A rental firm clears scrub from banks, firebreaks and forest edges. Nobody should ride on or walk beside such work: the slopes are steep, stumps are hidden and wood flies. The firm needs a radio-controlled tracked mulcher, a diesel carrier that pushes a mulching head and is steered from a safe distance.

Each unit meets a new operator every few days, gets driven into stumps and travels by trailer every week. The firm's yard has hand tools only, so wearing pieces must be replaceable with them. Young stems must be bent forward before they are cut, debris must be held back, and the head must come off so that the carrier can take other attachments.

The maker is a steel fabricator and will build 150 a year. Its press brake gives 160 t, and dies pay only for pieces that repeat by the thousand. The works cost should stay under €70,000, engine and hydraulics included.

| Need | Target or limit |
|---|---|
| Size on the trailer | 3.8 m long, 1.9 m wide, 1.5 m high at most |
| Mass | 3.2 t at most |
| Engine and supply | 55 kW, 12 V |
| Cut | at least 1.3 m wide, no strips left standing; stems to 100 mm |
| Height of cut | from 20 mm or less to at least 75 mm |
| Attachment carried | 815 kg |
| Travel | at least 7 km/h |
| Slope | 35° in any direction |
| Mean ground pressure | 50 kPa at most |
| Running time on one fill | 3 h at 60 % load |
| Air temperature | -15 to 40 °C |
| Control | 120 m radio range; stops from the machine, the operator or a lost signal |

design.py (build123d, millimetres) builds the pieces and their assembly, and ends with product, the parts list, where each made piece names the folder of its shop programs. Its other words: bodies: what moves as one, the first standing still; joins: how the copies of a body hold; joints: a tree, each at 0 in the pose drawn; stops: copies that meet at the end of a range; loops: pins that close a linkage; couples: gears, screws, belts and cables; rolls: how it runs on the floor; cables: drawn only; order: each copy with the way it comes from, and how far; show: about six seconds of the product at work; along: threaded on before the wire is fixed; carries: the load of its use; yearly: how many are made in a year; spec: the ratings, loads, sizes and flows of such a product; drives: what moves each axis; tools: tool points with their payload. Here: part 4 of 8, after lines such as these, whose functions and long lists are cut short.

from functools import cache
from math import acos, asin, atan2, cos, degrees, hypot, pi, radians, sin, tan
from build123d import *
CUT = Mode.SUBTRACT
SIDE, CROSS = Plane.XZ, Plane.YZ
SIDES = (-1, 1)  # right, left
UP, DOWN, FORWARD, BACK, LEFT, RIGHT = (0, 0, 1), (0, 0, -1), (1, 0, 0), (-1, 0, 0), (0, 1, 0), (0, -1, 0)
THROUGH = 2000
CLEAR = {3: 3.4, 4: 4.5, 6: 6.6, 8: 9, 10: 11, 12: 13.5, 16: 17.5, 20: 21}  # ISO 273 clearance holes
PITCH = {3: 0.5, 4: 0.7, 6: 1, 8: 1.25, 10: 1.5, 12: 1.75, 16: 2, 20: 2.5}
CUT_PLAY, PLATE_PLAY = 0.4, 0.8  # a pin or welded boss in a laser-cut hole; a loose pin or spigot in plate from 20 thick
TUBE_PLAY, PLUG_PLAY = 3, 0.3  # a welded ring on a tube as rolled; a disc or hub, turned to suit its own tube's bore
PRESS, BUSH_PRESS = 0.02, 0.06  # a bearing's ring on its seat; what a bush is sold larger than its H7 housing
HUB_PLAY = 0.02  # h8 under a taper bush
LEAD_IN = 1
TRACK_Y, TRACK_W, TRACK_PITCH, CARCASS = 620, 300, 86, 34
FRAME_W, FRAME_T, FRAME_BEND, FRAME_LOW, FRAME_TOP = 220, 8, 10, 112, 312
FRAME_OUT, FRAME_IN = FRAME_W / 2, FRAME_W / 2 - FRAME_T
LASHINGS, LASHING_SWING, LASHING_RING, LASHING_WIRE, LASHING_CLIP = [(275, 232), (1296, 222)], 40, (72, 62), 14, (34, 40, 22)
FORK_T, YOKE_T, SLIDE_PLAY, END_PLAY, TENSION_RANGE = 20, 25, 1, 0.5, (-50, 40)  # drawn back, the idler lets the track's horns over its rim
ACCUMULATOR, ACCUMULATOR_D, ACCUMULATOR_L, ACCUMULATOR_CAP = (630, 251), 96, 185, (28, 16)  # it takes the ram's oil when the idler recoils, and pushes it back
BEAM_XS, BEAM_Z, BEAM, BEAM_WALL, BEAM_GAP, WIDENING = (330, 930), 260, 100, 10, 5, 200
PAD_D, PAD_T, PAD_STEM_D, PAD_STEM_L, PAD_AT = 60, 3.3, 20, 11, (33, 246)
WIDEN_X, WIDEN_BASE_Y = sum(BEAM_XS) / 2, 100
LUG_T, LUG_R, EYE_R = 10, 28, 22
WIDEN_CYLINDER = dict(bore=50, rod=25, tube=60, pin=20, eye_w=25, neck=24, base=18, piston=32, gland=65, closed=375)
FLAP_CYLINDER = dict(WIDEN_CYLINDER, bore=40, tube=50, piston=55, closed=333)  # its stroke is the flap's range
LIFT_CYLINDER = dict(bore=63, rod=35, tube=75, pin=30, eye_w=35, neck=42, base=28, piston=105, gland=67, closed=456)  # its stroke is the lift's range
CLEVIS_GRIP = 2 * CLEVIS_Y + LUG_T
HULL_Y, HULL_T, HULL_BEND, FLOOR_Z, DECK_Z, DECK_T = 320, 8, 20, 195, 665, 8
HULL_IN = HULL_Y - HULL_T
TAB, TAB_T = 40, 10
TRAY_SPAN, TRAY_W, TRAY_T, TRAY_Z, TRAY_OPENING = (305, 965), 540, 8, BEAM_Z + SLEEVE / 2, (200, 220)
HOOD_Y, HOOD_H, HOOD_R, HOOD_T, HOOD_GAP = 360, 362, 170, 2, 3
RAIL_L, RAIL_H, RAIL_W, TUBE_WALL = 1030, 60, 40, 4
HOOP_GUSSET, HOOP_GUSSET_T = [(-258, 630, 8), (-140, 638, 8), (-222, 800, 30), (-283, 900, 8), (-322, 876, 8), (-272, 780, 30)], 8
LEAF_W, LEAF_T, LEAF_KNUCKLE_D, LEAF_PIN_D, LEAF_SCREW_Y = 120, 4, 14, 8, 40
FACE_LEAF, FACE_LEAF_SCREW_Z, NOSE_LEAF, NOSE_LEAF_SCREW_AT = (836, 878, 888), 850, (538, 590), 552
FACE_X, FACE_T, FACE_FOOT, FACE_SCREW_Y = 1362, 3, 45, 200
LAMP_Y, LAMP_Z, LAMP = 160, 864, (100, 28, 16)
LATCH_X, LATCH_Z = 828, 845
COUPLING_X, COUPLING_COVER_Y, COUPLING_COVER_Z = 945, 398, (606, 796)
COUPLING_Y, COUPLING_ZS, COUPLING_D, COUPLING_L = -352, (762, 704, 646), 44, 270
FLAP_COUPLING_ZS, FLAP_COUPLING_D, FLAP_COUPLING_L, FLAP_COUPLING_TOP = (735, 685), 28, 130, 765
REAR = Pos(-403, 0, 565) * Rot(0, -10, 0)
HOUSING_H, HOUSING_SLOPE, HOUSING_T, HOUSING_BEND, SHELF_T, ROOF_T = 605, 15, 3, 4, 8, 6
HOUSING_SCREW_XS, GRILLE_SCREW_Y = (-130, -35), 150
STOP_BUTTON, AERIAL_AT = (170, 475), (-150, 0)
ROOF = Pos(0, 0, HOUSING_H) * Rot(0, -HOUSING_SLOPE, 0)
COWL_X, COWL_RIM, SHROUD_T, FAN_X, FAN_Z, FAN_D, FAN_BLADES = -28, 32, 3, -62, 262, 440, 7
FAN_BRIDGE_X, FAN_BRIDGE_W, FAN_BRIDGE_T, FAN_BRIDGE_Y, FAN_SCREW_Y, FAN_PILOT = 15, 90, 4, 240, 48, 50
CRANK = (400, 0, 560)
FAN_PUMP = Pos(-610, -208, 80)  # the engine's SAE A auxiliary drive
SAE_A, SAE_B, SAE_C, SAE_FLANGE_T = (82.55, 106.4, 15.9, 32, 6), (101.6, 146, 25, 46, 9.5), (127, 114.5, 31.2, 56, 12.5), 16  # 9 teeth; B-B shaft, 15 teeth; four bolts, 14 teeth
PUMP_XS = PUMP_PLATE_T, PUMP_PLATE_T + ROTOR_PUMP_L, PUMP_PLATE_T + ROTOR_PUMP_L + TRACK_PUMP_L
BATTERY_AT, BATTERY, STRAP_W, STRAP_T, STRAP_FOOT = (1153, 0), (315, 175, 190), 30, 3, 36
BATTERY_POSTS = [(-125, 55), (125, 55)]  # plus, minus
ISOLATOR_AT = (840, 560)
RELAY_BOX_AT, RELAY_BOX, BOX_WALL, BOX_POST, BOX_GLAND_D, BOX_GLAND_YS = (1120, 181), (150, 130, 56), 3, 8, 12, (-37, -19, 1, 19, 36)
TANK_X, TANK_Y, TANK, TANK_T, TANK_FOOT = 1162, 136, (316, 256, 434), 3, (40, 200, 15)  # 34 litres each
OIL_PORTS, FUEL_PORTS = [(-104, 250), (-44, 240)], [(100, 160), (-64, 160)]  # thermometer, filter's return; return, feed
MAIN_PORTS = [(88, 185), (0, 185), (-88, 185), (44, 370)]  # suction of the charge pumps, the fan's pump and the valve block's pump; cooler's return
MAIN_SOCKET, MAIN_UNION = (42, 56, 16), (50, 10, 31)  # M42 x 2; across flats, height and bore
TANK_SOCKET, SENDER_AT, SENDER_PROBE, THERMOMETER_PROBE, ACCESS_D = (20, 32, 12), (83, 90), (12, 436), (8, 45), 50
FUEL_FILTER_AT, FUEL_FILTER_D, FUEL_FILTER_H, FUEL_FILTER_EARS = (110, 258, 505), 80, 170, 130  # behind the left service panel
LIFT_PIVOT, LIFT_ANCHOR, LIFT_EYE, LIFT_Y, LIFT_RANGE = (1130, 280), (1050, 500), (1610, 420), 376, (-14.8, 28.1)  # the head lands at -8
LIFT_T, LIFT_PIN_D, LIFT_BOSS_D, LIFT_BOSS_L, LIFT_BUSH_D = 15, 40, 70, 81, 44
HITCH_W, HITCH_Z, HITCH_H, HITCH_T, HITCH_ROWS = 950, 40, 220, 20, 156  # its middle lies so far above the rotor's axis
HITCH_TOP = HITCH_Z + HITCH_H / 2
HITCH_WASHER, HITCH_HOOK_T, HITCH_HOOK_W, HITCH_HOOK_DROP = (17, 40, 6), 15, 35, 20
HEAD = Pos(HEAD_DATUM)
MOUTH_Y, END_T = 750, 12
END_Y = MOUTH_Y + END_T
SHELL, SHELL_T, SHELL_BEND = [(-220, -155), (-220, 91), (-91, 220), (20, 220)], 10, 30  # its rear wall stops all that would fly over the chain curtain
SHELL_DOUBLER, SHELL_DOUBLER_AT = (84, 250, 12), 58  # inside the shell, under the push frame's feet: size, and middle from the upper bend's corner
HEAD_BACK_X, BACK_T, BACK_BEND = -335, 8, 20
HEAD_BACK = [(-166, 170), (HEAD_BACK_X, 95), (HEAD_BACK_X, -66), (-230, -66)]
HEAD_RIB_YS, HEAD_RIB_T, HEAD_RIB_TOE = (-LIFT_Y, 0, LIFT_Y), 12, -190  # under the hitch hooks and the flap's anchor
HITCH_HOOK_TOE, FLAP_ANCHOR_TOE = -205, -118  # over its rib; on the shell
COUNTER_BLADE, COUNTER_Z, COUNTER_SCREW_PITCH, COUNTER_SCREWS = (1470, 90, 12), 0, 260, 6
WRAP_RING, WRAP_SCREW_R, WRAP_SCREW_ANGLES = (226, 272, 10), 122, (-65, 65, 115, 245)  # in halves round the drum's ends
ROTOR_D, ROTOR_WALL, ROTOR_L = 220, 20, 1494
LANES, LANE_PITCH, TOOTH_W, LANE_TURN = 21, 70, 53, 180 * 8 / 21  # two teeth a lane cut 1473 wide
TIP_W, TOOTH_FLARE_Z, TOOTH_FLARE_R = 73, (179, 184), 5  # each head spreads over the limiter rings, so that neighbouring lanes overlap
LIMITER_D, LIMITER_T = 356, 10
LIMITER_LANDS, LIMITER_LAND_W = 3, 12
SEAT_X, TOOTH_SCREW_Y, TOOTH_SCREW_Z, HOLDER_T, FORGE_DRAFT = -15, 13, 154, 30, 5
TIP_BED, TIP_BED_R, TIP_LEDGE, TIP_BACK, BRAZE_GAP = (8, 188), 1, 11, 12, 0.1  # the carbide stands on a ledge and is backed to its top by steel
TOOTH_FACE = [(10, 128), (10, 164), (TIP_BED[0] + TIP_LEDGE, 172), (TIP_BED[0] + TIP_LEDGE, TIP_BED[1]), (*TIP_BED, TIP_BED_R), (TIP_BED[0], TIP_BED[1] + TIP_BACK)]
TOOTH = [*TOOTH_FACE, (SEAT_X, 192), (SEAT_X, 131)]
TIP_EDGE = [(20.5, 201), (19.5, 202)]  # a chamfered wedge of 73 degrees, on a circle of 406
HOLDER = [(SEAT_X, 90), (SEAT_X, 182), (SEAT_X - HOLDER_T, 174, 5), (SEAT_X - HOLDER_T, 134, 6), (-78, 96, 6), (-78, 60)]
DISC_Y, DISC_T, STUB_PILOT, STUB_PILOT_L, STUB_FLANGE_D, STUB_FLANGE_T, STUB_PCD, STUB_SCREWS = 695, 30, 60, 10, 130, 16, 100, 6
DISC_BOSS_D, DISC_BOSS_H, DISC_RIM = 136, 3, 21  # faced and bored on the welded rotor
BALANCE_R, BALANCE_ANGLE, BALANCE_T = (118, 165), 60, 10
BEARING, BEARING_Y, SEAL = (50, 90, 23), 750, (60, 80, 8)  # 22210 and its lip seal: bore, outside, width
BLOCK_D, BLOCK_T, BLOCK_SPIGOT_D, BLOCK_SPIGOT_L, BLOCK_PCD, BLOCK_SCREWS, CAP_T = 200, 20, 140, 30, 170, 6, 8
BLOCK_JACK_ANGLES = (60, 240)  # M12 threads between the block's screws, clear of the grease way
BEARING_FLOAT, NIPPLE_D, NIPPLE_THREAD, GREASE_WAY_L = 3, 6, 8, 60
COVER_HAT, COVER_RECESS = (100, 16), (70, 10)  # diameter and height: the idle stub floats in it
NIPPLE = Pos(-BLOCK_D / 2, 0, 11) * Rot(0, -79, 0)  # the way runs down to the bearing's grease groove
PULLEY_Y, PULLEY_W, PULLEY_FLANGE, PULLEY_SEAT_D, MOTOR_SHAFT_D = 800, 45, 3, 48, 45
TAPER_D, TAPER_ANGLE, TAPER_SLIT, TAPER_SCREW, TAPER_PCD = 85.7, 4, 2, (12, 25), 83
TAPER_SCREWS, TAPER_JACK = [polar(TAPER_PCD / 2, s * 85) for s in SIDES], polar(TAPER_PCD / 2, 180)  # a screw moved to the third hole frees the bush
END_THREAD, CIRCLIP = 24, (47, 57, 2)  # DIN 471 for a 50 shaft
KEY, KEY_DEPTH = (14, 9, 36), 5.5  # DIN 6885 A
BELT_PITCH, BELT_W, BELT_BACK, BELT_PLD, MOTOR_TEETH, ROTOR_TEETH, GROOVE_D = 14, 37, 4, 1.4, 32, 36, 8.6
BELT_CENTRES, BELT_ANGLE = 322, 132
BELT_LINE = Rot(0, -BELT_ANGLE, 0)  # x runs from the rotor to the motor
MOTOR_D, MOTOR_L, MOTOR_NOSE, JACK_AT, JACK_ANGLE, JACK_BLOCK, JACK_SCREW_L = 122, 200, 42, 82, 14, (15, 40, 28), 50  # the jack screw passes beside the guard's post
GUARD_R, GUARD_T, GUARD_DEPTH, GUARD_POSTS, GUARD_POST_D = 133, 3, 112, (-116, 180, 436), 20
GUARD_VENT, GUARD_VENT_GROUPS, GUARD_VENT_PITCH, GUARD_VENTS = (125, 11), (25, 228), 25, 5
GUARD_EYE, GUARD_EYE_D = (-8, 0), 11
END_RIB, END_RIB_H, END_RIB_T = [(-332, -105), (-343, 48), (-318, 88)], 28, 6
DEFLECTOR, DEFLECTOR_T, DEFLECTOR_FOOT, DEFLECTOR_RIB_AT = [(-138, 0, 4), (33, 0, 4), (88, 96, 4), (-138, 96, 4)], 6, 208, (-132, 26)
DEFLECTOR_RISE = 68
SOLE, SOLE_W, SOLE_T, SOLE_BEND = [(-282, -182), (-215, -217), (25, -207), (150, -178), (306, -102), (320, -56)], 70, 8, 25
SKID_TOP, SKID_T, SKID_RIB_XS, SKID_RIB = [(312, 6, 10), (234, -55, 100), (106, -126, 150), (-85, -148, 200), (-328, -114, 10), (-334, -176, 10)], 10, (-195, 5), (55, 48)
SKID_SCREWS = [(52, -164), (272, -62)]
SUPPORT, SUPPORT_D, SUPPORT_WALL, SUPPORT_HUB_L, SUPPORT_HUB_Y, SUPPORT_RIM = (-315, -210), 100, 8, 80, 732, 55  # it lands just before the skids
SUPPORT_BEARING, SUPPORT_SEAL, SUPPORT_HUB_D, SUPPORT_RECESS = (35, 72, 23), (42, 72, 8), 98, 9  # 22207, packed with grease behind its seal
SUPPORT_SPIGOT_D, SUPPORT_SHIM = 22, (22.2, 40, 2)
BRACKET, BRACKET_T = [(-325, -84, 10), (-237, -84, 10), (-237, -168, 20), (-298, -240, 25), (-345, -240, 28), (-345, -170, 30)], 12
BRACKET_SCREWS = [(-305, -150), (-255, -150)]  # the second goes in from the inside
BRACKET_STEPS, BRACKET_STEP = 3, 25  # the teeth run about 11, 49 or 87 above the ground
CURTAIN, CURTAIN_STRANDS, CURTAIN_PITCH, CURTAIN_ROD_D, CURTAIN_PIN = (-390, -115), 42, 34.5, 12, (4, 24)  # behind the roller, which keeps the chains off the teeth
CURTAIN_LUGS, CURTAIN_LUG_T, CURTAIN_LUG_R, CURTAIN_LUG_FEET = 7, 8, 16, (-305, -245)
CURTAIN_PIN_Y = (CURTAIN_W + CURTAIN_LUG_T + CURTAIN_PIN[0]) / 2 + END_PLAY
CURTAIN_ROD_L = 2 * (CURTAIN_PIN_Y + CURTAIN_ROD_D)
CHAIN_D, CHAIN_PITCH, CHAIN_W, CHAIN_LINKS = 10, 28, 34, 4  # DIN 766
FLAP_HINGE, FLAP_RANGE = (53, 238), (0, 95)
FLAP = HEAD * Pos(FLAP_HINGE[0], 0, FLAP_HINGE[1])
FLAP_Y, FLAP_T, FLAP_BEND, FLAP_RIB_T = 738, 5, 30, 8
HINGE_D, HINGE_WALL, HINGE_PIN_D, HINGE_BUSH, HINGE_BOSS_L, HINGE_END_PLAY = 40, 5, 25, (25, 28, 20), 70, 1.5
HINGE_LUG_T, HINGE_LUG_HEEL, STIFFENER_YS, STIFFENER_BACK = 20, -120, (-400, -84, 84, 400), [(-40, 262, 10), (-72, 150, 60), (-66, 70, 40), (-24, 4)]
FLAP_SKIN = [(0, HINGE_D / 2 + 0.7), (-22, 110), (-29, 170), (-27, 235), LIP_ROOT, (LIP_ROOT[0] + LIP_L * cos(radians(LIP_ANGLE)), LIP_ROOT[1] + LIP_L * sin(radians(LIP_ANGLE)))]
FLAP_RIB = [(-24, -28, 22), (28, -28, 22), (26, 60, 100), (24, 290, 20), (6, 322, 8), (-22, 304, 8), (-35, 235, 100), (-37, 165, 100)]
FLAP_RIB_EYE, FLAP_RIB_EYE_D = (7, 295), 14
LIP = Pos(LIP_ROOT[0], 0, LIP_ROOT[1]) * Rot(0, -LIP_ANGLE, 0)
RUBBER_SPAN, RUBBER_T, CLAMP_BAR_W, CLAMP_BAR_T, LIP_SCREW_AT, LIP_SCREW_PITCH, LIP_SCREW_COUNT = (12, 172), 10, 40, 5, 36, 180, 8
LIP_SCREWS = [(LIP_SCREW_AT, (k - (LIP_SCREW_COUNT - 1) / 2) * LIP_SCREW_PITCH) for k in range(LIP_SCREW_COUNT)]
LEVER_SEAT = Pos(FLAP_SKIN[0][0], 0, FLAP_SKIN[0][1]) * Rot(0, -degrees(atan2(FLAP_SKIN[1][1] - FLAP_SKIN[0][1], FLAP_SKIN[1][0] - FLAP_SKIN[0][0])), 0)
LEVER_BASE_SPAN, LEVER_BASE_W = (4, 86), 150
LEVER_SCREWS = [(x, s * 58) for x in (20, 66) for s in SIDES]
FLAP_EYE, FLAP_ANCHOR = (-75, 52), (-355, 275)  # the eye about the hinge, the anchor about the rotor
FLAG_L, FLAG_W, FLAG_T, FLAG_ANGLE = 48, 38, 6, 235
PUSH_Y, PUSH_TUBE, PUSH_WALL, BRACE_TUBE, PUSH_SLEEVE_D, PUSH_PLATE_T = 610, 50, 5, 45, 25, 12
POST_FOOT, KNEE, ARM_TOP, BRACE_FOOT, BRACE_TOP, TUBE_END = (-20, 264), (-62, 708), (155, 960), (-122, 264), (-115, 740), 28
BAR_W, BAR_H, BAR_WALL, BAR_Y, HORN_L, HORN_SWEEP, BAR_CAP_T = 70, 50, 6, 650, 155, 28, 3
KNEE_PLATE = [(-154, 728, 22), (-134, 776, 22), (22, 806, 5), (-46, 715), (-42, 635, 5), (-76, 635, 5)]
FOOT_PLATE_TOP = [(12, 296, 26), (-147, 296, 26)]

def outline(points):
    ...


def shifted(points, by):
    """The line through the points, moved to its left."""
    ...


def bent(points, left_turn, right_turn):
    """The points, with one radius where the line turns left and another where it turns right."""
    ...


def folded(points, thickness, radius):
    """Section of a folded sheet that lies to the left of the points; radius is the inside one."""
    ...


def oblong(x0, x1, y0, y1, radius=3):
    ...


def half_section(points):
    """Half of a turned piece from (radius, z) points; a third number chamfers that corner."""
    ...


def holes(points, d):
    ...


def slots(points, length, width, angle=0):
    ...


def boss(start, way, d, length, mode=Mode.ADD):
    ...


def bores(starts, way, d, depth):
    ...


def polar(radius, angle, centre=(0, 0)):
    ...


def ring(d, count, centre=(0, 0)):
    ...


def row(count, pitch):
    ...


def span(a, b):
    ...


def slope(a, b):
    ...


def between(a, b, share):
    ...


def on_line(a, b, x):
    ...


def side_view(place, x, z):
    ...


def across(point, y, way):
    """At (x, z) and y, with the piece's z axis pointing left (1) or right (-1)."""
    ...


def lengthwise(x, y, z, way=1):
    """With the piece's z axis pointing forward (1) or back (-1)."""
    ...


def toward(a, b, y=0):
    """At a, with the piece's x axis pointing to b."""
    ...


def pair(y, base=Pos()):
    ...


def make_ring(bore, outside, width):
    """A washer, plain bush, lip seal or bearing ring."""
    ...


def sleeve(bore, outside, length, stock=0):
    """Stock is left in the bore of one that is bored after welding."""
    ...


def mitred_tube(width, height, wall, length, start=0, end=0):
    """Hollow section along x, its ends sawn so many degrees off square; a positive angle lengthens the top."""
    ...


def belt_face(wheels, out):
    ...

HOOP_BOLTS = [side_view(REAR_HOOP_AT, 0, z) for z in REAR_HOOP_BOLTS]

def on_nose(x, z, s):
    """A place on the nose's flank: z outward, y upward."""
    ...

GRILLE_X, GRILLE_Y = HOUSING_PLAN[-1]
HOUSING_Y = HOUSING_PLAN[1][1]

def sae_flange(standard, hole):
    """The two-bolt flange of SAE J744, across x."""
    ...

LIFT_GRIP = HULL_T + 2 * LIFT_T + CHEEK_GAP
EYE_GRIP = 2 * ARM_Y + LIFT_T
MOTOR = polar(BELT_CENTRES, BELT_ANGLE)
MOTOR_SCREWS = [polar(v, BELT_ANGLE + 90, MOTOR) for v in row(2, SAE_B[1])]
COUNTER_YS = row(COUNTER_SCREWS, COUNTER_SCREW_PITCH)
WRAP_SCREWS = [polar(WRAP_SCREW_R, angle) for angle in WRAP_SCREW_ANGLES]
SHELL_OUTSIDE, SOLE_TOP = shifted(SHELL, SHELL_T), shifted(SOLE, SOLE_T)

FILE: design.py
def make_shell():
    with BuildPart() as shell:
        extrude(SIDE * folded(SHELL, SHELL_T, SHELL_BEND), MOUTH_Y, both=True)
        bores([(SHELL[0][0], y, COUNTER_Z) for y in COUNTER_YS], BACK, 10, SHELL_T)
    return shell.part

def make_shell_doubler():
    """Wear plate; 8 mm fillets in 690 MPa wire join it all round to the shell, and at its outer end to the end plate."""
    with BuildPart() as doubler:
        with BuildSketch():
            RectangleRounded(*SHELL_DOUBLER[:2], 5)
        extrude(amount=-SHELL_DOUBLER[2])
    return doubler.part


def make_head_back():
    with BuildPart() as back:
        extrude(SIDE * folded(HEAD_BACK, BACK_T, BACK_BEND), MOUTH_Y, both=True)
    return back.part


def make_counter_blade():
    length, height, thickness = COUNTER_BLADE
    with BuildPart() as blade:
        with BuildSketch():
            RectangleRounded(height, length, 3)
        extrude(amount=-thickness)
        with Locations(*[(0, y) for y in COUNTER_YS]):
            CounterSinkHole(CLEAR[10] / 2, 22.4 / 2, counter_sink_angle=90)  # ISO 10642
    return blade.part


def make_wrap_ring():
    with BuildPart() as half:
        add(make_ring(*WRAP_RING))
        split(bisect_by=CROSS.offset(CUT_PLAY / 2))
        bores([(*p, 0) for p in WRAP_SCREWS[:2]], UP, 8, WRAP_RING[2])
    return half.part


def make_foot_plate():
    _, low, corner, front = SHELL_OUTSIDE
    with BuildPart() as plate:
        with BuildSketch(SIDE):
            add(outline([*FOOT_PLATE_TOP, on_line(low, corner, FOOT_PLATE_TOP[1][0] + 12), (*corner, SHELL_BEND + SHELL_T), (FOOT_PLATE_TOP[0][0], front[1])]))
            holes([POST_FOOT, BRACE_FOOT], CLEAR[16])
        extrude(amount=PUSH_PLATE_T / 2, both=True)
    return plate.part


def make_head_rib():
    """It closes the box between head back and shell."""
    edge, top, low, foot = shifted(HEAD_BACK, BACK_T)
    with BuildPart() as rib:
        extrude(SIDE * outline([on_line(edge, top, HEAD_RIB_TOE), (*top, BACK_BEND), (*low, BACK_BEND), foot, (*SHELL_OUTSIDE[1], SHELL_BEND + SHELL_T), on_line(*SHELL_OUTSIDE[1:3], HEAD_RIB_TOE)]), HEAD_RIB_T / 2, both=True)
    return rib.part


def pad_corner():
    """Where a plate on the head back bears on the hitch pad; it clears the seam between them."""
    return [(HEAD_BACK_X, HITCH_TOP), (HEAD_BACK_X, HEAD_BACK[1][1] + BACK_T), on_line(*HEAD_BACK[:2], HEAD_BACK_X + BACK_BEND)]


def blunt_toe(face, x):
    """The end of a rib on a sloping face, with room to weld round it."""
    toe = on_line(*face, x)
    return [toe, (x - BACK_T, toe[1] + BACK_T)]


def make_hitch_hook():
    """The head hangs on the hitch plate's top edge by two of these; each also props the pad, in line with a pair of lift arms."""
    throat = HEAD_BACK_X - 2 * HITCH_T - SLIDE_PLAY
    back, tip = throat - HITCH_HOOK_W, HITCH_TOP - HITCH_HOOK_DROP
    with BuildPart() as hook:
        with BuildSketch(SIDE):
            add(outline([*pad_corner(), *blunt_toe(HEAD_BACK[:2], HITCH_HOOK_TOE), (back, HITCH_TOP + HITCH_HOOK_W, 20), (back, tip, 6),
                         (throat - 8, tip, 6), (throat, HITCH_TOP - HITCH_HOOK_DROP / 2), (throat, HITCH_TOP)]))
        extrude(amount=HITCH_HOOK_T / 2, both=True)
    return hook.part


def make_flap_anchor():
    x, z = FLAP_ANCHOR
    with BuildPart() as anchor:
        with BuildSketch(SIDE):
            add(outline([(HEAD_BACK_X - HITCH_T + 4, HITCH_TOP), *pad_corner(), HEAD_BACK[0], on_line(*SHELL_OUTSIDE[1:3], HEAD_BACK[0][0] + 2 * BACK_T), *blunt_toe(SHELL_OUTSIDE[1:3], FLAP_ANCHOR_TOE),
                         (x + EYE_R, z - LUG_R - 4, 10), (x + EYE_R, z + LUG_R, EYE_R), (x - LUG_R - 6, z + LUG_R, EYE_R), (x - LUG_R - 6, z - 2 * LUG_R, EYE_R)]))
            holes([FLAP_ANCHOR], FLAP_CYLINDER["pin"])
        extrude(amount=LUG_T / 2, both=True)
    return anchor.part


def make_curtain_lug():
    """It reaches back from under the head, between the hitch and the support roller."""
    (x, z), underside = CURTAIN, HEAD_BACK[-1][1]
    with BuildPart() as lug:
        with BuildSketch(SIDE):
            add(outline([*[(foot, underside) for foot in CURTAIN_LUG_FEET], (CURTAIN_LUG_FEET[0] + 2 * CURTAIN_LUG_R, z - CURTAIN_LUG_R, 40), (x - CURTAIN_LUG_R, z - CURTAIN_LUG_R, 14),
                         (x - CURTAIN_LUG_R, z + CURTAIN_LUG_R, 14), (CURTAIN_LUG_FEET[0], z + CURTAIN_LUG_R, 20)]))
            holes([CURTAIN], CURTAIN_ROD_D + CUT_PLAY)
        extrude(amount=CURTAIN_LUG_T / 2, both=True)
    return lug.part


def make_curtain_rod():
    with BuildPart() as rod:
        boss((0, 0, 0), DOWN, CURTAIN_ROD_D, CURTAIN_ROD_L)
        chamfer(rod.edges().filter_by(GeomType.CIRCLE), LEAD_IN)
        bores([(-CURTAIN_ROD_D, 0, s * CURTAIN_PIN_Y - CURTAIN_ROD_L / 2) for s in SIDES], FORWARD, CURTAIN_PIN[0], 2 * CURTAIN_ROD_D)
    return rod.part


def make_curtain_chain():
    """It hangs from the inside of its first link; the links are drawn a hair apart."""
    r = (CHAIN_W - CHAIN_D) / 2
    side = (CHAIN_PITCH + CHAIN_D) / 2 - r
    with BuildPart() as link:
        with BuildLine(SIDE):
            Line((-r, 0), (-r, side))
            ThreePointArc((-r, side), (0, side + r), (r, side))
            Line((r, side), (r, -side))
            ThreePointArc((r, -side), (0, -side - r), (-r, -side))
            Line((-r, -side), (-r, 0))
        with BuildSketch():
            with Locations((-r, 0)):
                Circle(CHAIN_D / 2)
        sweep()
    return Part([Pos(0, 0, -CHAIN_PITCH / 2 - k * (CHAIN_PITCH - 0.02)) * Rot(0, 0, 90 * k) * link.part.solid() for k in range(CHAIN_LINKS)])


def make_end_rib():
    with BuildPart() as rib:
        extrude(SIDE * folded(END_RIB, END_RIB_T, 2 * END_RIB_T), END_RIB_H / 2, both=True)
    return rib.part


def make_deflector():
    with BuildPart() as plate:
        extrude(outline(DEFLECTOR), DEFLECTOR_T)
    return plate.part


def gusset(along, up, thickness):
    with BuildPart() as rib:
        extrude(outline([(0, 0), (along - 4, 0), (along - 4, 4 * up / along), (4 * along / up, up - 4), (0, up - 4)]), thickness / 2, both=True)
    return rib.part


def make_deflector_rib():
    return gusset(DEFLECTOR_RISE, DEFLECTOR_RISE, DEFLECTOR_T)


def make_jack_block():
    length, width, height = JACK_BLOCK
    with BuildPart() as part:
        with BuildSketch(CROSS):
            add(outline([(-width / 2, 0), (width / 2, 0), (width / 2, height, 6), (-width / 2, height, 6)]))
            holes([(0, height / 2)], 10)
        extrude(amount=length / 2, both=True)
    return part.part


def make_skid_plate():
    with BuildPart() as plate:
        with BuildSketch(SIDE):
            add(outline(bent(SOLE_TOP, SOLE_BEND, 0) + SKID_TOP))
            holes(BRACKET_SCREWS[:1] + SKID_SCREWS, CLEAR[12])
        extrude(amount=SKID_T / 2, both=True)
    return plate.part


def make_skid_sole():
    with BuildPart() as sole:
        extrude(SIDE * folded(SOLE, SOLE_T, SOLE_BEND), SOLE_W / 2, both=True)
    return sole.part


def make_skid_rib():
    return gusset(*SKID_RIB, SOLE_T)


SUPPORT_L = 2 * (SUPPORT_HUB_Y - SUPPORT_RIM)
SUPPORT_STUB_Y = SUPPORT_HUB_Y - SUPPORT_RECESS


def make_support_tube():
    return make_ring(SUPPORT_D - 2 * SUPPORT_WALL, SUPPORT_D, SUPPORT_L)


def make_support_hub():
    seat, floor = SUPPORT_BEARING[1] - PRESS, -SUPPORT_RECESS - SUPPORT_BEARING[2]
    plug, relief = SUPPORT_D / 2 - SUPPORT_WALL - PLUG_PLAY / 2, SUPPORT_BEARING[1] / 2 - 4
    with BuildPart() as hub:
        revolve(half_section([(0, -SUPPORT_HUB_L), (plug, -SUPPORT_HUB_L, LEAD_IN), (plug, -SUPPORT_RIM), (SUPPORT_HUB_D / 2, -SUPPORT_RIM), (SUPPORT_HUB_D / 2, 0, LEAD_IN), (seat / 2, 0, LEAD_IN), (seat / 2, floor),
                              (relief, floor), (relief, floor - 5), (0, floor - 5)]), Axis.Z)
    return hub.part


def make_support_stub():
    seat, tip = (SUPPORT_BEARING[0] + PRESS / 2) / 2, -SUPPORT_BEARING[2] - 2
    spigot, collar, end = (SUPPORT_SPIGOT_D - 0.04) / 2, MOUTH_Y - BRACKET_T - SUPPORT_SHIM[2] - SUPPORT_STUB_Y, MOUTH_Y - SUPPORT_SHIM[2] - SUPPORT_STUB_Y
    with BuildPart() as stub:
        revolve(half_section([(0, tip), (seat, tip, LEAD_IN), (seat, 0), (SUPPORT_SEAL[0] / 2, 0), (SUPPORT_SEAL[0] / 2, collar, LEAD_IN), (spigot, collar), (spigot, end, 0.5),
                              (6, end), (6, end - END_THREAD), (0, end - END_THREAD)]), Axis.Z)
    return stub.part


def make_support_bracket():
    """Its rows of holes set the height of the cut."""
    with BuildPart() as bracket:
        with BuildSketch(SIDE):
            add(outline(BRACKET))
            holes([SUPPORT], SUPPORT_SPIGOT_D)
            for (x, z), d in zip(BRACKET_SCREWS, (12, CLEAR[12])):
                holes([(x, z + k * BRACKET_STEP) for k in range(BRACKET_STEPS)], d)
        extrude(amount=BRACKET_T / 2, both=True)
    return bracket.part


# ======================================================================== rotor and its drive

def make_rotor_tube():
    return make_ring(ROTOR_D - 2 * ROTOR_WALL, ROTOR_D, ROTOR_L)


def make_limiter_ring():
    """Its bore passes any tube as rolled; three lands, dressed to suit, centre it for welding."""
    with BuildPart() as limiter:
        with BuildSketch():
            Circle(LIMITER_D / 2)
            holes([(0, 0)], ROTOR_D + TUBE_PLAY)
            with PolarLocations(ROTOR_D / 2, LIMITER_LANDS):
                Rectangle(2 * TUBE_PLAY, LIMITER_LAND_W)
            holes([(0, 0)], ROTOR_D + CUT_PLAY)
        extrude(amount=LIMITER_T)
    return limiter.part


def make_rotor_disc(stock=0):
    """Both discs are faced, bored and tapped in line once all else is welded to the drum."""
    r, pilot = ROTOR_D / 2 - ROTOR_WALL - PLUG_PLAY / 2, STUB_PILOT / 2 - stock
    with BuildPart() as part:
        revolve(half_section([(pilot, -DISC_T, LEAD_IN + stock), (DISC_BOSS_D / 2, -DISC_T, LEAD_IN), (DISC_BOSS_D / 2, -DISC_RIM), (r, -DISC_RIM, LEAD_IN),
                              (r, -DISC_BOSS_H, LEAD_IN), (DISC_BOSS_D / 2, -DISC_BOSS_H), (DISC_BOSS_D / 2, stock), (pilot, stock, LEAD_IN + 2 * stock)]), Axis.Z)
        with Locations(*ring(STUB_PCD, STUB_SCREWS)):
            Hole(12 / 2)
    return part.part


def make_balance_weight():
    """Two face each other at each end of the drum; the balancing machine gives their places and how much is ground off."""
    with BuildPart() as weight:
        add(make_ring(2 * BALANCE_R[0], 2 * BALANCE_R[1], BALANCE_T))
        extrude(outline([(0, 0), *[polar(ROTOR_D, s * BALANCE_ANGLE / 2) for s in SIDES]]), BALANCE_T, mode=Mode.INTERSECT)
    return weight.part


def drafted_plan(front):
    """Seen from outside the rotor, a forging narrows from its full width at x = front."""
    back = TOOTH_W / 2 - 100 * tan(radians(FORGE_DRAFT))
    return outline([(front, -TOOTH_W / 2), (front, TOOTH_W / 2), (front - 100, back), (front - 100, -back)])


def forging(profile):
    with BuildPart(mode=Mode.PRIVATE) as blank:
        extrude(SIDE * outline(profile), TOOTH_W, both=True)
        extrude(drafted_plan(max(p[0] for p in profile)), THROUGH, mode=Mode.INTERSECT)
        boss((0, -TOOTH_W, 0), LEFT, ROTOR_D, 2 * TOOTH_W, CUT)
    return blank.part


def make_tooth_holder():
    with BuildPart() as holder:
        add(forging(HOLDER))
        bores([(SEAT_X, s * TOOTH_SCREW_Y, TOOTH_SCREW_Z) for s in SIDES], BACK, CLEAR[12], HOLDER_T)
    return holder.part


def flared(profile):
    """A tooth's shank and wider head; their flanks narrow from the cutting edge to the seat."""
    front, (neck, shoulder) = CROSS.offset(TIP_EDGE[0][0]), TOOTH_FLARE_Z
    flank = [(TOOTH_W / 2, ROTOR_D / 2), (TOOTH_W / 2, neck, TOOTH_FLARE_R), (TIP_W / 2, shoulder, TOOTH_FLARE_R), (TIP_W / 2, ROTOR_D)]
    with BuildPart(mode=Mode.PRIVATE) as blank:
        with BuildSketch(front):
            add(outline(flank + [(-y, *rest) for y, *rest in flank[::-1]]))
        extrude(amount=SEAT_X - front.origin.X)
        draft(blank.faces() - blank.faces().filter_by(Axis.X), front, -FORGE_DRAFT)
        extrude(SIDE * outline(profile), TIP_W, both=True, mode=Mode.INTERSECT)
    return blank.part


def make_tooth_tip():
    """Its flanks have the tooth's draft as their relief."""
    toe, heel, top = shifted(TOOTH_FACE[-3:], -BRAZE_GAP)
    with BuildPart() as tip:
        add(flared([top, (*heel, TIP_BED_R), toe, *TIP_EDGE]))
    return tip.part


def make_tooth():
    with BuildPart() as tooth:
        add(flared(TOOTH))
        bores([(SEAT_X, s * TOOTH_SCREW_Y, TOOTH_SCREW_Z) for s in SIDES], FORWARD, 12, HOLDER_T)
    return tooth.part


def stub_root(shoulder=BEARING_Y):
    """Profile points of a stub shaft from its pilot to the bearing's seat; z is the distance from the rotor's middle."""
    pilot, flange = (STUB_PILOT - 0.04) / 2, DISC_Y + STUB_FLANGE_T
    return [(0, DISC_Y - STUB_PILOT_L), (pilot, DISC_Y - STUB_PILOT_L, LEAD_IN), (pilot, DISC_Y), (STUB_FLANGE_D / 2, DISC_Y), (STUB_FLANGE_D / 2, flange, LEAD_IN),
            (SEAL[0] / 2, flange, 3), (SEAL[0] / 2, shoulder, LEAD_IN), ((BEARING[0] + PRESS) / 2, shoulder)]


def keyseat(d):
    with BuildSketch(CROSS.offset(d / 2 - KEY_DEPTH), mode=Mode.PRIVATE) as seat:
        with Locations((0, PULLEY_Y + PULLEY_W / 2)):
            SlotOverall(KEY[2], KEY[0], rotation=90)
    return seat.sketch


SHAFT_END = PULLEY_Y + PULLEY_W - 1


def make_drive_stub():
    step, r = BEARING_Y + BEARING[2] - 1, (PULLEY_SEAT_D - HUB_PLAY) / 2
    with BuildPart() as stub:
        revolve(half_section([*stub_root(), ((BEARING[0] + PRESS) / 2, step, 0.3), (r, step), (r, SHAFT_END, LEAD_IN), (6, SHAFT_END), (6, SHAFT_END - END_THREAD), (0, SHAFT_END - END_THREAD)]), Axis.Z)
        bores([(*p, DISC_Y) for p in ring(STUB_PCD, STUB_SCREWS)], UP, CLEAR[12], STUB_FLANGE_T)
        extrude(keyseat(PULLEY_SEAT_D), KEY[1], mode=CUT)
    return stub.part


def make_idle_stub():
    r, groove = (BEARING[0] + PRESS) / 2, BEARING_Y + BEARING_FLOAT + BEARING[2]
    floor, rim = CIRCLIP[0] / 2, groove + CIRCLIP[2] + 0.15
    with BuildPart() as stub:
        revolve(half_section([*stub_root(BEARING_Y + BEARING_FLOAT), (r, groove), (floor, groove), (floor, rim), (r, rim), (r, rim + 4, 0.5), (0, rim + 4)]), Axis.Z)
        bores([(*p, DISC_Y) for p in ring(STUB_PCD, STUB_SCREWS)], UP, CLEAR[12], STUB_FLANGE_T)
    return stub.part


def make_bearing_block():
    floor = BEARING_Y - END_Y
    with BuildPart() as part:
        revolve(half_section([(SEAL[1] / 2, -BLOCK_SPIGOT_L, LEAD_IN), (BLOCK_SPIGOT_D / 2, -BLOCK_SPIGOT_L, LEAD_IN), (BLOCK_SPIGOT_D / 2, 0), (BLOCK_D / 2, 0), (BLOCK_D / 2, BLOCK_T, LEAD_IN),
                              (BEARING[1] / 2, BLOCK_T, LEAD_IN), (BEARING[1] / 2, floor), (SEAL[1] / 2, floor)]), Axis.Z)
        bores([(*p, 0) for p in ring(BLOCK_PCD, BLOCK_SCREWS)], UP, CLEAR[12], BLOCK_T)
        bores([(*polar(BLOCK_PCD / 2, angle), 0) for angle in BLOCK_JACK_ANGLES], UP, 12, BLOCK_T)  # tapped: jack screws bear on the end plate
        for d, depth in ((NIPPLE_D, NIPPLE_THREAD), (NIPPLE_D - PITCH[NIPPLE_D], GREASE_WAY_L)):
            with BuildSketch(Plane(NIPPLE)):
                Circle(d / 2)
            extrude(amount=depth, both=True, mode=CUT)
    return part.part


def make_bearing_cap():
    """Its spigot locates the drive side's bearing; the other bearing floats."""
    spigot, r = BEARING_Y + BEARING[2] - END_Y - BLOCK_T, BEARING[1] / 2 - 0.1
    with BuildPart() as cap:
        revolve(half_section([(SEAL[1] / 2, spigot, 0.5), (r, spigot, 0.5), (r, 0), (BLOCK_D / 2, 0), (BLOCK_D / 2, CAP_T, LEAD_IN), (SEAL[1] / 2, CAP_T, LEAD_IN)]), Axis.Z)
        bores([(*p, 0) for p in ring(BLOCK_PCD, BLOCK_SCREWS)], UP, CLEAR[12], CAP_T)
    return cap.part


def make_bearing_cover():
    (hat, height), (recess, depth) = COVER_HAT, COVER_RECESS
    with BuildPart() as cover:
        revolve(half_section([(0, depth), (recess / 2, depth), (recess / 2, 0, LEAD_IN), (BLOCK_D / 2, 0), (BLOCK_D / 2, CAP_T, LEAD_IN), (hat / 2, CAP_T), (hat / 2, height, 3), (0, height)]), Axis.Z)
        bores([(*p, 0) for p in ring(BLOCK_PCD, BLOCK_SCREWS)], UP, CLEAR[12], CAP_T)
    return cover.part


def make_grease_nipple():
    with BuildPart() as nipple:
        revolve(half_section([(0, -7), (NIPPLE_D / 2, -7), (NIPPLE_D / 2, 0), (2.4, 6), (3.2, 9), (2, 11), (0, 11)]), Axis.Z)
        with BuildSketch():
            RegularPolygon(3.5, 6, major_radius=False)
        extrude(amount=4)
    return nipple.part


def make_pulley_spacer():
    return sleeve(PULLEY_SEAT_D + 0.05, SEAL[0], PULLEY_Y - BEARING_Y - BEARING[2])


def pulley_r(teeth):
    return teeth * BELT_PITCH / (2 * pi) - BELT_PLD


def taper():
    """The cone of a taper bush, its large end outward."""
    return half_section([(0, 0), (TAPER_D / 2 - PULLEY_W * tan(radians(TAPER_ANGLE)), 0), (TAPER_D / 2, PULLEY_W), (0, PULLEY_W)])


def half_holes(threaded, plain):
    """Half of each hole lies in the pulley and half in its bush; a screw's point bears on the floor of the plain half."""
    d, length = TAPER_SCREW
    bores([(*p, PULLEY_W) for p in threaded], DOWN, d, length + 5)
    bores([(*p, PULLEY_W) for p in plain], DOWN, d + CUT_PLAY, length)


def make_pulley(teeth, flanged):
    """Only the motor's pulley has flanges: the slack belt slides sideways off the rotor's."""
    r = pulley_r(teeth)
    with BuildPart() as pulley:
        with BuildSketch():
            Circle(r)
            holes(ring(2 * r - 3, teeth), GROOVE_D)
        extrude(amount=PULLEY_W)
        if flanged:
            for z in (0, PULLEY_W - PULLEY_FLANGE):
                boss((0, 0, z), UP, 2 * r + 14, PULLEY_FLANGE)
        revolve(taper(), Axis.Z, mode=CUT)
        half_holes(TAPER_SCREWS, [TAPER_JACK])
    return pulley.part


def make_taper_bush(bore):
    with BuildPart() as bush:
        revolve(taper(), Axis.Z)
        with BuildSketch():
            Circle(bore / 2)
            Rectangle(bore / 2 + KEY[1] - KEY_DEPTH + 0.3, KEY[0] + 0.04, align=(Align.MIN, Align.CENTER))
            Rectangle(TAPER_D, TAPER_SLIT, align=(Align.MAX, Align.CENTER))
        extrude(amount=PULLEY_W, mode=CUT)
        half_holes([TAPER_JACK], TAPER_SCREWS)
    return bush.part


def make_belt():
    wheels = [((0, 0), pulley_r(ROTOR_TEETH)), (MOTOR, pulley_r(MOTOR_TEETH))]
    with BuildPart() as belt:  # drawn without its teeth
        with BuildSketch(SIDE):
            add(belt_face(wheels, BELT_BACK))
            add(belt_face(wheels, 0), mode=CUT)
        extrude(amount=BELT_W / 2, both=True)
    return belt.part


def make_head_motor():
    """x runs inboard from the SAE B flange."""
    with BuildPart() as motor:
        extrude(sae_flange(SAE_B, 12), SAE_FLANGE_T)
        boss((-MOTOR_NOSE, 0, 0), FORWARD, SAE_B[0], MOTOR_L)
        boss((2 * SAE_FLANGE_T, 0, 0), FORWARD, MOTOR_D, MOTOR_L / 2)
        extrude(CROSS.offset(MOTOR_L) * oblong(-52, 52, -52, 52, 30), -MOTOR_L / 3)
        boss((-MOTOR_NOSE, 0, 0), FORWARD, MOTOR_SHAFT_D + 10.1, MOTOR_NOSE + MOTOR_L / 2 + 0.1, CUT)
    return motor.part


def make_head_motor_shaft():
    r, inner = (MOTOR_SHAFT_D - HUB_PLAY) / 2, MOUTH_Y - MOTOR_L / 2
    with BuildPart() as shaft:
        revolve(half_section([(0, inner), (r + 5, inner), (r + 5, PULLEY_Y), (r, PULLEY_Y), (r, SHAFT_END, LEAD_IN), (6, SHAFT_END), (6, SHAFT_END - END_THREAD), (0, SHAFT_END - END_THREAD)]), Axis.Z)
        extrude(keyseat(MOTOR_SHAFT_D), KEY[1], mode=CUT)
    return shaft.part


def make_guard_cover():
    with BuildPart() as cover:
        with BuildSketch():
            add(belt_face([((0, 0), GUARD_R), ((BELT_CENTRES, 0), GUARD_R)], 0))
            slots([(first + k * GUARD_VENT_PITCH, 0) for first in GUARD_VENT_GROUPS for k in range(GUARD_VENTS)], *GUARD_VENT, 90)
            holes([(x, 0) for x in GUARD_POSTS], CLEAR[10])
            holes([GUARD_EYE], GUARD_EYE_D)
        extrude(amount=GUARD_T)
    return cover.part


def make_guard_band():
    """Half of the guard's rolled wall."""
    with BuildPart() as band:
        with BuildSketch():
            SlotCenterToCenter(BELT_CENTRES, 2 * GUARD_R)
            SlotCenterToCenter(BELT_CENTRES, 2 * (GUARD_R - GUARD_T), mode=CUT)
            split(bisect_by=CROSS)
        extrude(amount=GUARD_DEPTH - 1)
    return band.part


def make_guard_post():
    r = GUARD_POST_D / 2
    with BuildPart() as post:
        revolve(half_section([(0, 0), (r, 0, LEAD_IN), (r, GUARD_DEPTH, 0.5), (5, GUARD_DEPTH), (5, GUARD_DEPTH - 20), (0, GUARD_DEPTH - 20)]), Axis.Z)
    return post.part


# ======================================================================== flap

HINGE_END = MOUTH_Y - HINGE_END_PLAY
HINGE_START = HINGE_LUG_T / 2 + HINGE_END_PLAY
HINGE_TUBE_L = HINGE_END - HINGE_START - 2 * HINGE_BOSS_L
HINGE_PIN_L = 2 * (END_Y + FLAG_T)


def make_flap_skin():
    with BuildPart() as skin:
        extrude(SIDE * folded(FLAP_SKIN, FLAP_T, FLAP_BEND), FLAP_Y, both=True)
        for seat, screws in ((LIP, LIP_SCREWS), (LEVER_SEAT, LEVER_SCREWS)):
            with BuildSketch(Plane(seat)):
                with Locations(*screws):
                    Circle(CLEAR[10] / 2)
            extrude(amount=FLAP_T, mode=CUT)
        with BuildSketch(Plane(LEVER_SEAT)):  # a notch between the knuckles clears the hinge lug
            RectangleRounded(2 * LEVER_BASE_SPAN[0], 2 * HINGE_START, HINGE_END_PLAY)
        extrude(amount=FLAP_T, mode=CUT)
    return skin.part


def make_flap_rib():
    with BuildPart() as rib:
        with BuildSketch(SIDE):
            add(outline(FLAP_RIB))
            holes([FLAP_RIB_EYE], FLAP_RIB_EYE_D)
            holes([(0, 0)], HINGE_D + CUT_PLAY)
        extrude(amount=FLAP_RIB_T / 2, both=True)
    return rib.part


def make_hinge_tube():
    return make_ring(HINGE_D - 2 * HINGE_WALL, HINGE_D, HINGE_TUBE_L)


def make_hinge_boss(stock=0):
    return sleeve(HINGE_BUSH[1], HINGE_D, HINGE_BOSS_L, stock)


def make_hinge_pin():
    """Bright drawn bar, right through the head."""
    with BuildPart() as pin:
        boss((0, 0, 0), DOWN, HINGE_PIN_D, HINGE_PIN_L)
        chamfer(pin.edges().filter_by(GeomType.CIRCLE), LEAD_IN)
    return pin.part


def make_hinge_lug():
    """The flap's middle bearing, on the shell's front edge."""
    r, (edge, top) = HINGE_D / 2 - 0.5, (a - b for a, b in zip(SHELL_OUTSIDE[-1], FLAP_HINGE))
    with BuildPart() as lug:
        with BuildSketch(SIDE):
            Circle(r)
            add(outline([(0, r), (HINGE_LUG_HEEL / 2, r, 30), (HINGE_LUG_HEEL, top + 8), (HINGE_LUG_HEEL, top), (edge, top), (edge, -r), (0, -r)]))
            holes([(0, 0)], HINGE_PIN_D + PLATE_PLAY)
        extrude(amount=HINGE_LUG_T / 2, both=True)
    return lug.part


def make_flap_stiffener():
    back = bent(shifted(FLAP_SKIN, FLAP_T), FLAP_BEND, FLAP_BEND + FLAP_T)
    with BuildPart() as rib:
        with BuildSketch(SIDE):
            add(outline([(0, 0), *back[1:4], between(back[3][:2], back[4][:2], 0.6), *STIFFENER_BACK]))
            holes([(0, 0)], HINGE_D)
        extrude(amount=FLAP_RIB_T / 2, both=True)
        with Locations((0, STIFFENER_YS[0], 0)):
            add(make_flap_skin(), mode=CUT)
    return rib.part


def make_pin_flag():
    with BuildPart() as flag:
        with BuildSketch():
            add(belt_face([((0, 0), FLAG_W / 2), ((FLAG_L, 0), FLAG_W / 2 - 5)], 0))
            holes([(0, 0)], HINGE_PIN_D + CUT_PLAY)
            holes([(FLAG_L, 0)], CLEAR[10])
        extrude(amount=FLAG_T / 2, both=True)
    return flag.part


def lip_strip(start, end, thickness):
    with BuildPart() as strip:
        with BuildSketch():
            add(oblong(start, end, 1 - FLAP_Y, FLAP_Y - 1))
            holes(LIP_SCREWS, CLEAR[10])
        extrude(amount=thickness)
    return strip.part


def make_flap_rubber():
    return lip_strip(*RUBBER_SPAN, RUBBER_T)


def make_clamp_bar():
    return lip_strip(LIP_SCREW_AT - CLAMP_BAR_W / 2, LIP_SCREW_AT + CLAMP_BAR_W / 2, CLAMP_BAR_T)


def lever_plate(thickness, hole):
    with BuildPart() as base:
        with BuildSketch():
            add(oblong(*LEVER_BASE_SPAN, -LEVER_BASE_W / 2, LEVER_BASE_W / 2, 8))
            holes(LEVER_SCREWS, hole)
        extrude(amount=thickness)
    return base.part


def make_lever_base():
    return lever_plate(LUG_T, 10)


def make_lever_backing():
    return lever_plate(FLAP_T, CLEAR[10])


def make_flap_lever():
    (x, z), feet = FLAP_EYE, [side_view(LEVER_SEAT, along, FLAP_T + LUG_T) for along in LEVER_BASE_SPAN]
    with BuildPart() as lever:
        with BuildSketch(SIDE):
            add(outline([*feet, (x - 23, z + 19, 20), (x - 23, z - 22, 20)]))
            holes([FLAP_EYE], FLAP_CYLINDER["pin"])
        extrude(amount=LUG_T / 2, both=True)
    return lever.part


# ======================================================================== push frame

KNEE_MITRE = (slope(POST_FOOT, KNEE) - slope(KNEE, ARM_TOP)) / 2
ARM_MITRE = slope(KNEE, ARM_TOP) - 90
PUSH_POST_L, PUSH_ARM_L, BRACE_L = span(POST_FOOT, KNEE) + TUBE_END, span(KNEE, ARM_TOP), span(BRACE_FOOT, BRACE_TOP) + 2 * TUBE_END


def make_push_post():
    with BuildPart() as post:
        add(mitred_tube(PUSH_TUBE, PUSH_TUBE, PUSH_WALL, PUSH_POST_L, end=KNEE_MITRE))
        boss((TUBE_END, -PUSH_TUBE, 0), LEFT, PUSH_SLEEVE_D, 2 * PUSH_TUBE, CUT)
    return post.part


def make_push_arm():
    return mitred_tube(PUSH_TUBE, PUSH_TUBE, PUSH_WALL, PUSH_ARM_L, KNEE_MITRE, ARM_MITRE)


def make_knee_plate():
    with BuildPart() as plate:
        with BuildSketch(SIDE):
            add(outline(KNEE_PLATE))
            holes([BRACE_TOP], CLEAR[16])
        extrude(amount=PUSH_PLATE_T / 2, both=True)
    return plate.part

def make_push_brace():
    with BuildPart() as brace:
        add(mitred_tube(BRACE_TUBE, BRACE_TUBE, TUBE_WALL, BRACE_L))
        bores([(x, -PUSH_TUBE, 0) for x in (TUBE_END, BRACE_L - TUBE_END)], LEFT, PUSH_SLEEVE_D, 2 * PUSH_TUBE)
    return brace.part


def make_push_sleeve():
    return sleeve(CLEAR[16], PUSH_SLEEVE_D - 0.2, PUSH_TUBE)


def make_push_bar():
    return mitred_tube(BAR_H, BAR_W, BAR_WALL, 2 * BAR_Y, -HORN_SWEEP / 2, -HORN_SWEEP / 2)


def make_bar_horn():
    return mitred_tube(BAR_H, BAR_W, BAR_WALL, HORN_L, -HORN_SWEEP / 2)


def make_bar_cap():
    with BuildPart() as cap:
        with BuildSketch(CROSS):
            RectangleRounded(BAR_H, BAR_W, 2 * BAR_WALL)
            holes([(0, 0)], 4)  # vent for welding
        extrude(amount=BAR_CAP_T)
    return cap.part


# ======================================================================== where the copies stand; right before left

def on_tracks(out=0, base=Pos()):
    return pair(TRACK_Y + out, base)


def in_frames(out):
    """Against both walls of both track frames."""
    return [Pos(0, s * TRACK_Y + w * out, 0) for s in SIDES for w in SIDES]


def flanks(points, y, way=1, base=Pos()):
    """On both sides at that distance from the middle, pointing outward (1) or inward (-1)."""
    return [base * across(p, s * y, s * way) for s in SIDES for p in points]


def through_frames(points, out):
    return [across(p, s * TRACK_Y + w * out, w) for s in SIDES for p in points for w in SIDES]


def hub_ends(seat):
    """At both ends of every idler and roller."""
    return [across(p, s * TRACK_Y + w * seat(wall), w) for s in SIDES for p, wall, _ in OIL_HUBS for w in SIDES]


def drive_side(points, y):
    return flanks(points, y, base=HEAD)[:len(points)]


def idle_side(points, y):
    return flanks(points, y, base=HEAD)[len(points):]


def level(points, z, base=Pos()):
    return [base * Pos(x, y, z) for x, y in points]


def behind(places, depth):
    """Where the nuts or washers of these screws sit."""
    return [place * Pos(0, 0, -depth) * FLIP for place in places]


FLIP = Rot(180, 0, 0)
OUTWARD = [Rot(0, 0, 90 * s) for s in SIDES]
ENGINE = Pos(CRANK)
BEAMS = [Pos(x, 0, BEAM_Z) * out * Pos(BEAM_GAP, 0, 0) for out in OUTWARD for x in BEAM_XS]
PAD_SEATS = [beam * Rot(turn, 0, 0) * Pos(x, 0, BEAM / 2) for beam in BEAMS for x in PAD_AT for turn in (0, 90, 180, 270)]
WIDENERS = [Pos(WIDEN_X, 0, BEAM_Z) * out * Pos(WIDEN_BASE_Y, 0, 0) for out in OUTWARD]
WIDENING_PINS = [place * across((x, 0), CLEVIS_GRIP / 2, 1) for x in (0, WIDEN_CYLINDER["closed"]) for place in WIDENERS]
ACCUMULATORS = [lengthwise(ACCUMULATOR[0] - FRAME_T / 2, s * TRACK_Y, ACCUMULATOR[1], -1) for s in SIDES]
LIFT_BARRELS, LIFT_OUT = [toward(LIFT_ANCHOR, LIFT_EYE, s * LIFT_Y) for s in SIDES], span(LIFT_ANCHOR, LIFT_EYE) - LIFT_CYLINDER["closed"]
PIVOT_PINS, ANCHOR_PINS, EYE_PINS = [[place * OUTWARD[0] for place in flanks([at], y)] for at, y in ((LIFT_PIVOT, HULL_IN + LIFT_GRIP), (LIFT_ANCHOR, HULL_IN + LIFT_GRIP), (LIFT_EYE, LIFT_Y + EYE_GRIP / 2))]
LIFT_BOSSES = [Pos(LIFT_PIVOT[0], 0, LIFT_PIVOT[1]) * Rot(0, -60, 0) * place for place in flanks([(0, 0)], LIFT_Y - LIFT_BOSS_L / 2)]
FLAP_CYLINDER_ENDS = side_view(HEAD, *FLAP_ANCHOR), side_view(FLAP, *FLAP_EYE)
FLAP_BARREL, FLAP_OUT = toward(*FLAP_CYLINDER_ENDS), span(*FLAP_CYLINDER_ENDS) - FLAP_CYLINDER["closed"]
FLAP_PINS = [across(p, CLEVIS_GRIP / 2, 1) for p in FLAP_CYLINDER_ENDS]
LASHING_CLIPS = [Pos(x, s * (TRACK_Y + FRAME_OUT), z) * Rot(0, LASHING_SWING, 0) * Rot(0, 0, 90 + 90 * s) * Rot(90, 0, 0) for s in SIDES for x, z in LASHINGS]
HOUSING_SCREWS = [REAR * Pos(x, s * HOUSING_Y, TAB / 2) * Rot(0, 0, 90 + 90 * s) * Rot(90, 0, 0) for s in SIDES for x in HOUSING_SCREW_XS]
HOUSING_SCREWS += [REAR * Pos(GRILLE_X - HOUSING_T, s * GRILLE_SCREW_Y, TAB / 2) * Rot(0, 0, -90) * Rot(90, 0, 0) for s in SIDES]
HOOP_SCREWS = flanks(HOOP_BOLTS, HOOD_Y + HOOP_GUSSET_T)
STOP = REAR * lengthwise(GRILLE_X - HOUSING_T, *STOP_BUTTON, -1)
ISOLATOR = across(ISOLATOR_AT, HULL_Y, 1)
ROOF_TOP = REAR * ROOF * Pos(0, 0, ROOF_T)
LAMPS = [lengthwise(FACE_X, s * LAMP_Y, LAMP_Z) for s in SIDES]
LATCHES = [on_nose(LATCH_X, LATCH_Z, s) for s in SIDES]
FACE_LEAF_SCREWS = [lengthwise(FACE_X, s * LEAF_SCREW_Y, FACE_LEAF_SCREW_Z) for s in SIDES]
COUPLINGS = [lengthwise(COUPLING_X, COUPLING_Y, z) for z in COUPLING_ZS]
FLAP_COUPLINGS = [lengthwise(COUPLING_X, -COUPLING_Y, z) for z in FLAP_COUPLING_ZS]
FAN = REAR * lengthwise(FAN_BRIDGE_X, 0, FAN_Z)
GEAR_PUMPS = [ENGINE * Pos(PUMP_XS[2], 0, 0), ENGINE * FAN_PUMP]  # for the cylinders, for the fan
TRAY_TOP = TRAY_Z + TRAY_T
TANKS = pair(TANK_Y, Pos(TANK_X, 0, FLOOR_Z + TANK_FOOT[2] + TANK_T))
TANK_PORTS = [(tank, port) for tank, ports in zip(TANKS, (OIL_PORTS, FUEL_PORTS)) for port in ports]
MAIN_SOCKETS = [TANKS[0] * lengthwise(-TANK[0] / 2, *port, -1) for port in MAIN_PORTS]
MAIN_UNIONS = [place * Pos(0, 0, MAIN_SOCKET[2]) for place in MAIN_SOCKETS]
MAIN_TUBES = [TANKS[0] * Pos(TANK_T - TANK[0] / 2, *port) * Rot(-90, 0, 0) for port in MAIN_PORTS]
TANK_SOCKETS = [tank * lengthwise(-TANK[0] / 2, *port, -1) for tank, port in TANK_PORTS]
SENDER_SOCKETS = [tank * Pos(SENDER_AT[0], s * SENDER_AT[1], TANK[2] + TANK_T) for s, tank in zip(SIDES, TANKS)]
DRAIN_SOCKETS = behind(TANKS, TANK_T)
TANK_FITTINGS, SENDERS, DRAIN_PLUGS = [[place * Pos(0, 0, TANK_SOCKET[2]) for place in sockets] for sockets in (TANK_SOCKETS, SENDER_SOCKETS, DRAIN_SOCKETS)]
FUEL_FILTER_SCREWS = [(FUEL_FILTER_AT[0] + x, HULL_IN - TAB / 2, FUEL_FILTER_AT[2]) for x in row(2, FUEL_FILTER_EARS)]
POSTS = level(BATTERY_POSTS, BATTERY[2], Pos(*BATTERY_AT, DECK_Z + STRAP_T))
RELAYS = Pos(*RELAY_BOX_AT, DECK_Z)
TEETH = [HEAD * Pos(0, y, 0) * Rot(0, k * LANE_TURN + turn, 0) for k, y in enumerate(row(LANES, LANE_PITCH)) for turn in (0, 180)]
TOOTH_SEATS = [place * lengthwise(SEAT_X - HOLDER_T, s * TOOTH_SCREW_Y, TOOTH_SCREW_Z, -1) for place in TEETH for s in SIDES]
GUARD = HEAD * BELT_LINE * across((0, 0), -END_Y, -1)  # on the drive plate's outside: x toward the motor, y backward
ROTOR_BEARINGS = drive_side([(0, 0)], BEARING_Y) + idle_side([(0, 0)], BEARING_Y + BEARING_FLOAT)
MOTOR_BOLTS = drive_side(MOTOR_SCREWS, END_Y)
PULLEYS = drive_side([(0, 0), MOTOR], PULLEY_Y)
JACK = GUARD * Pos(BELT_CENTRES, 0, 0) * Rot(0, 0, JACK_ANGLE)
PUSH_PINS = [POST_FOOT, BRACE_FOOT, BRACE_TOP]
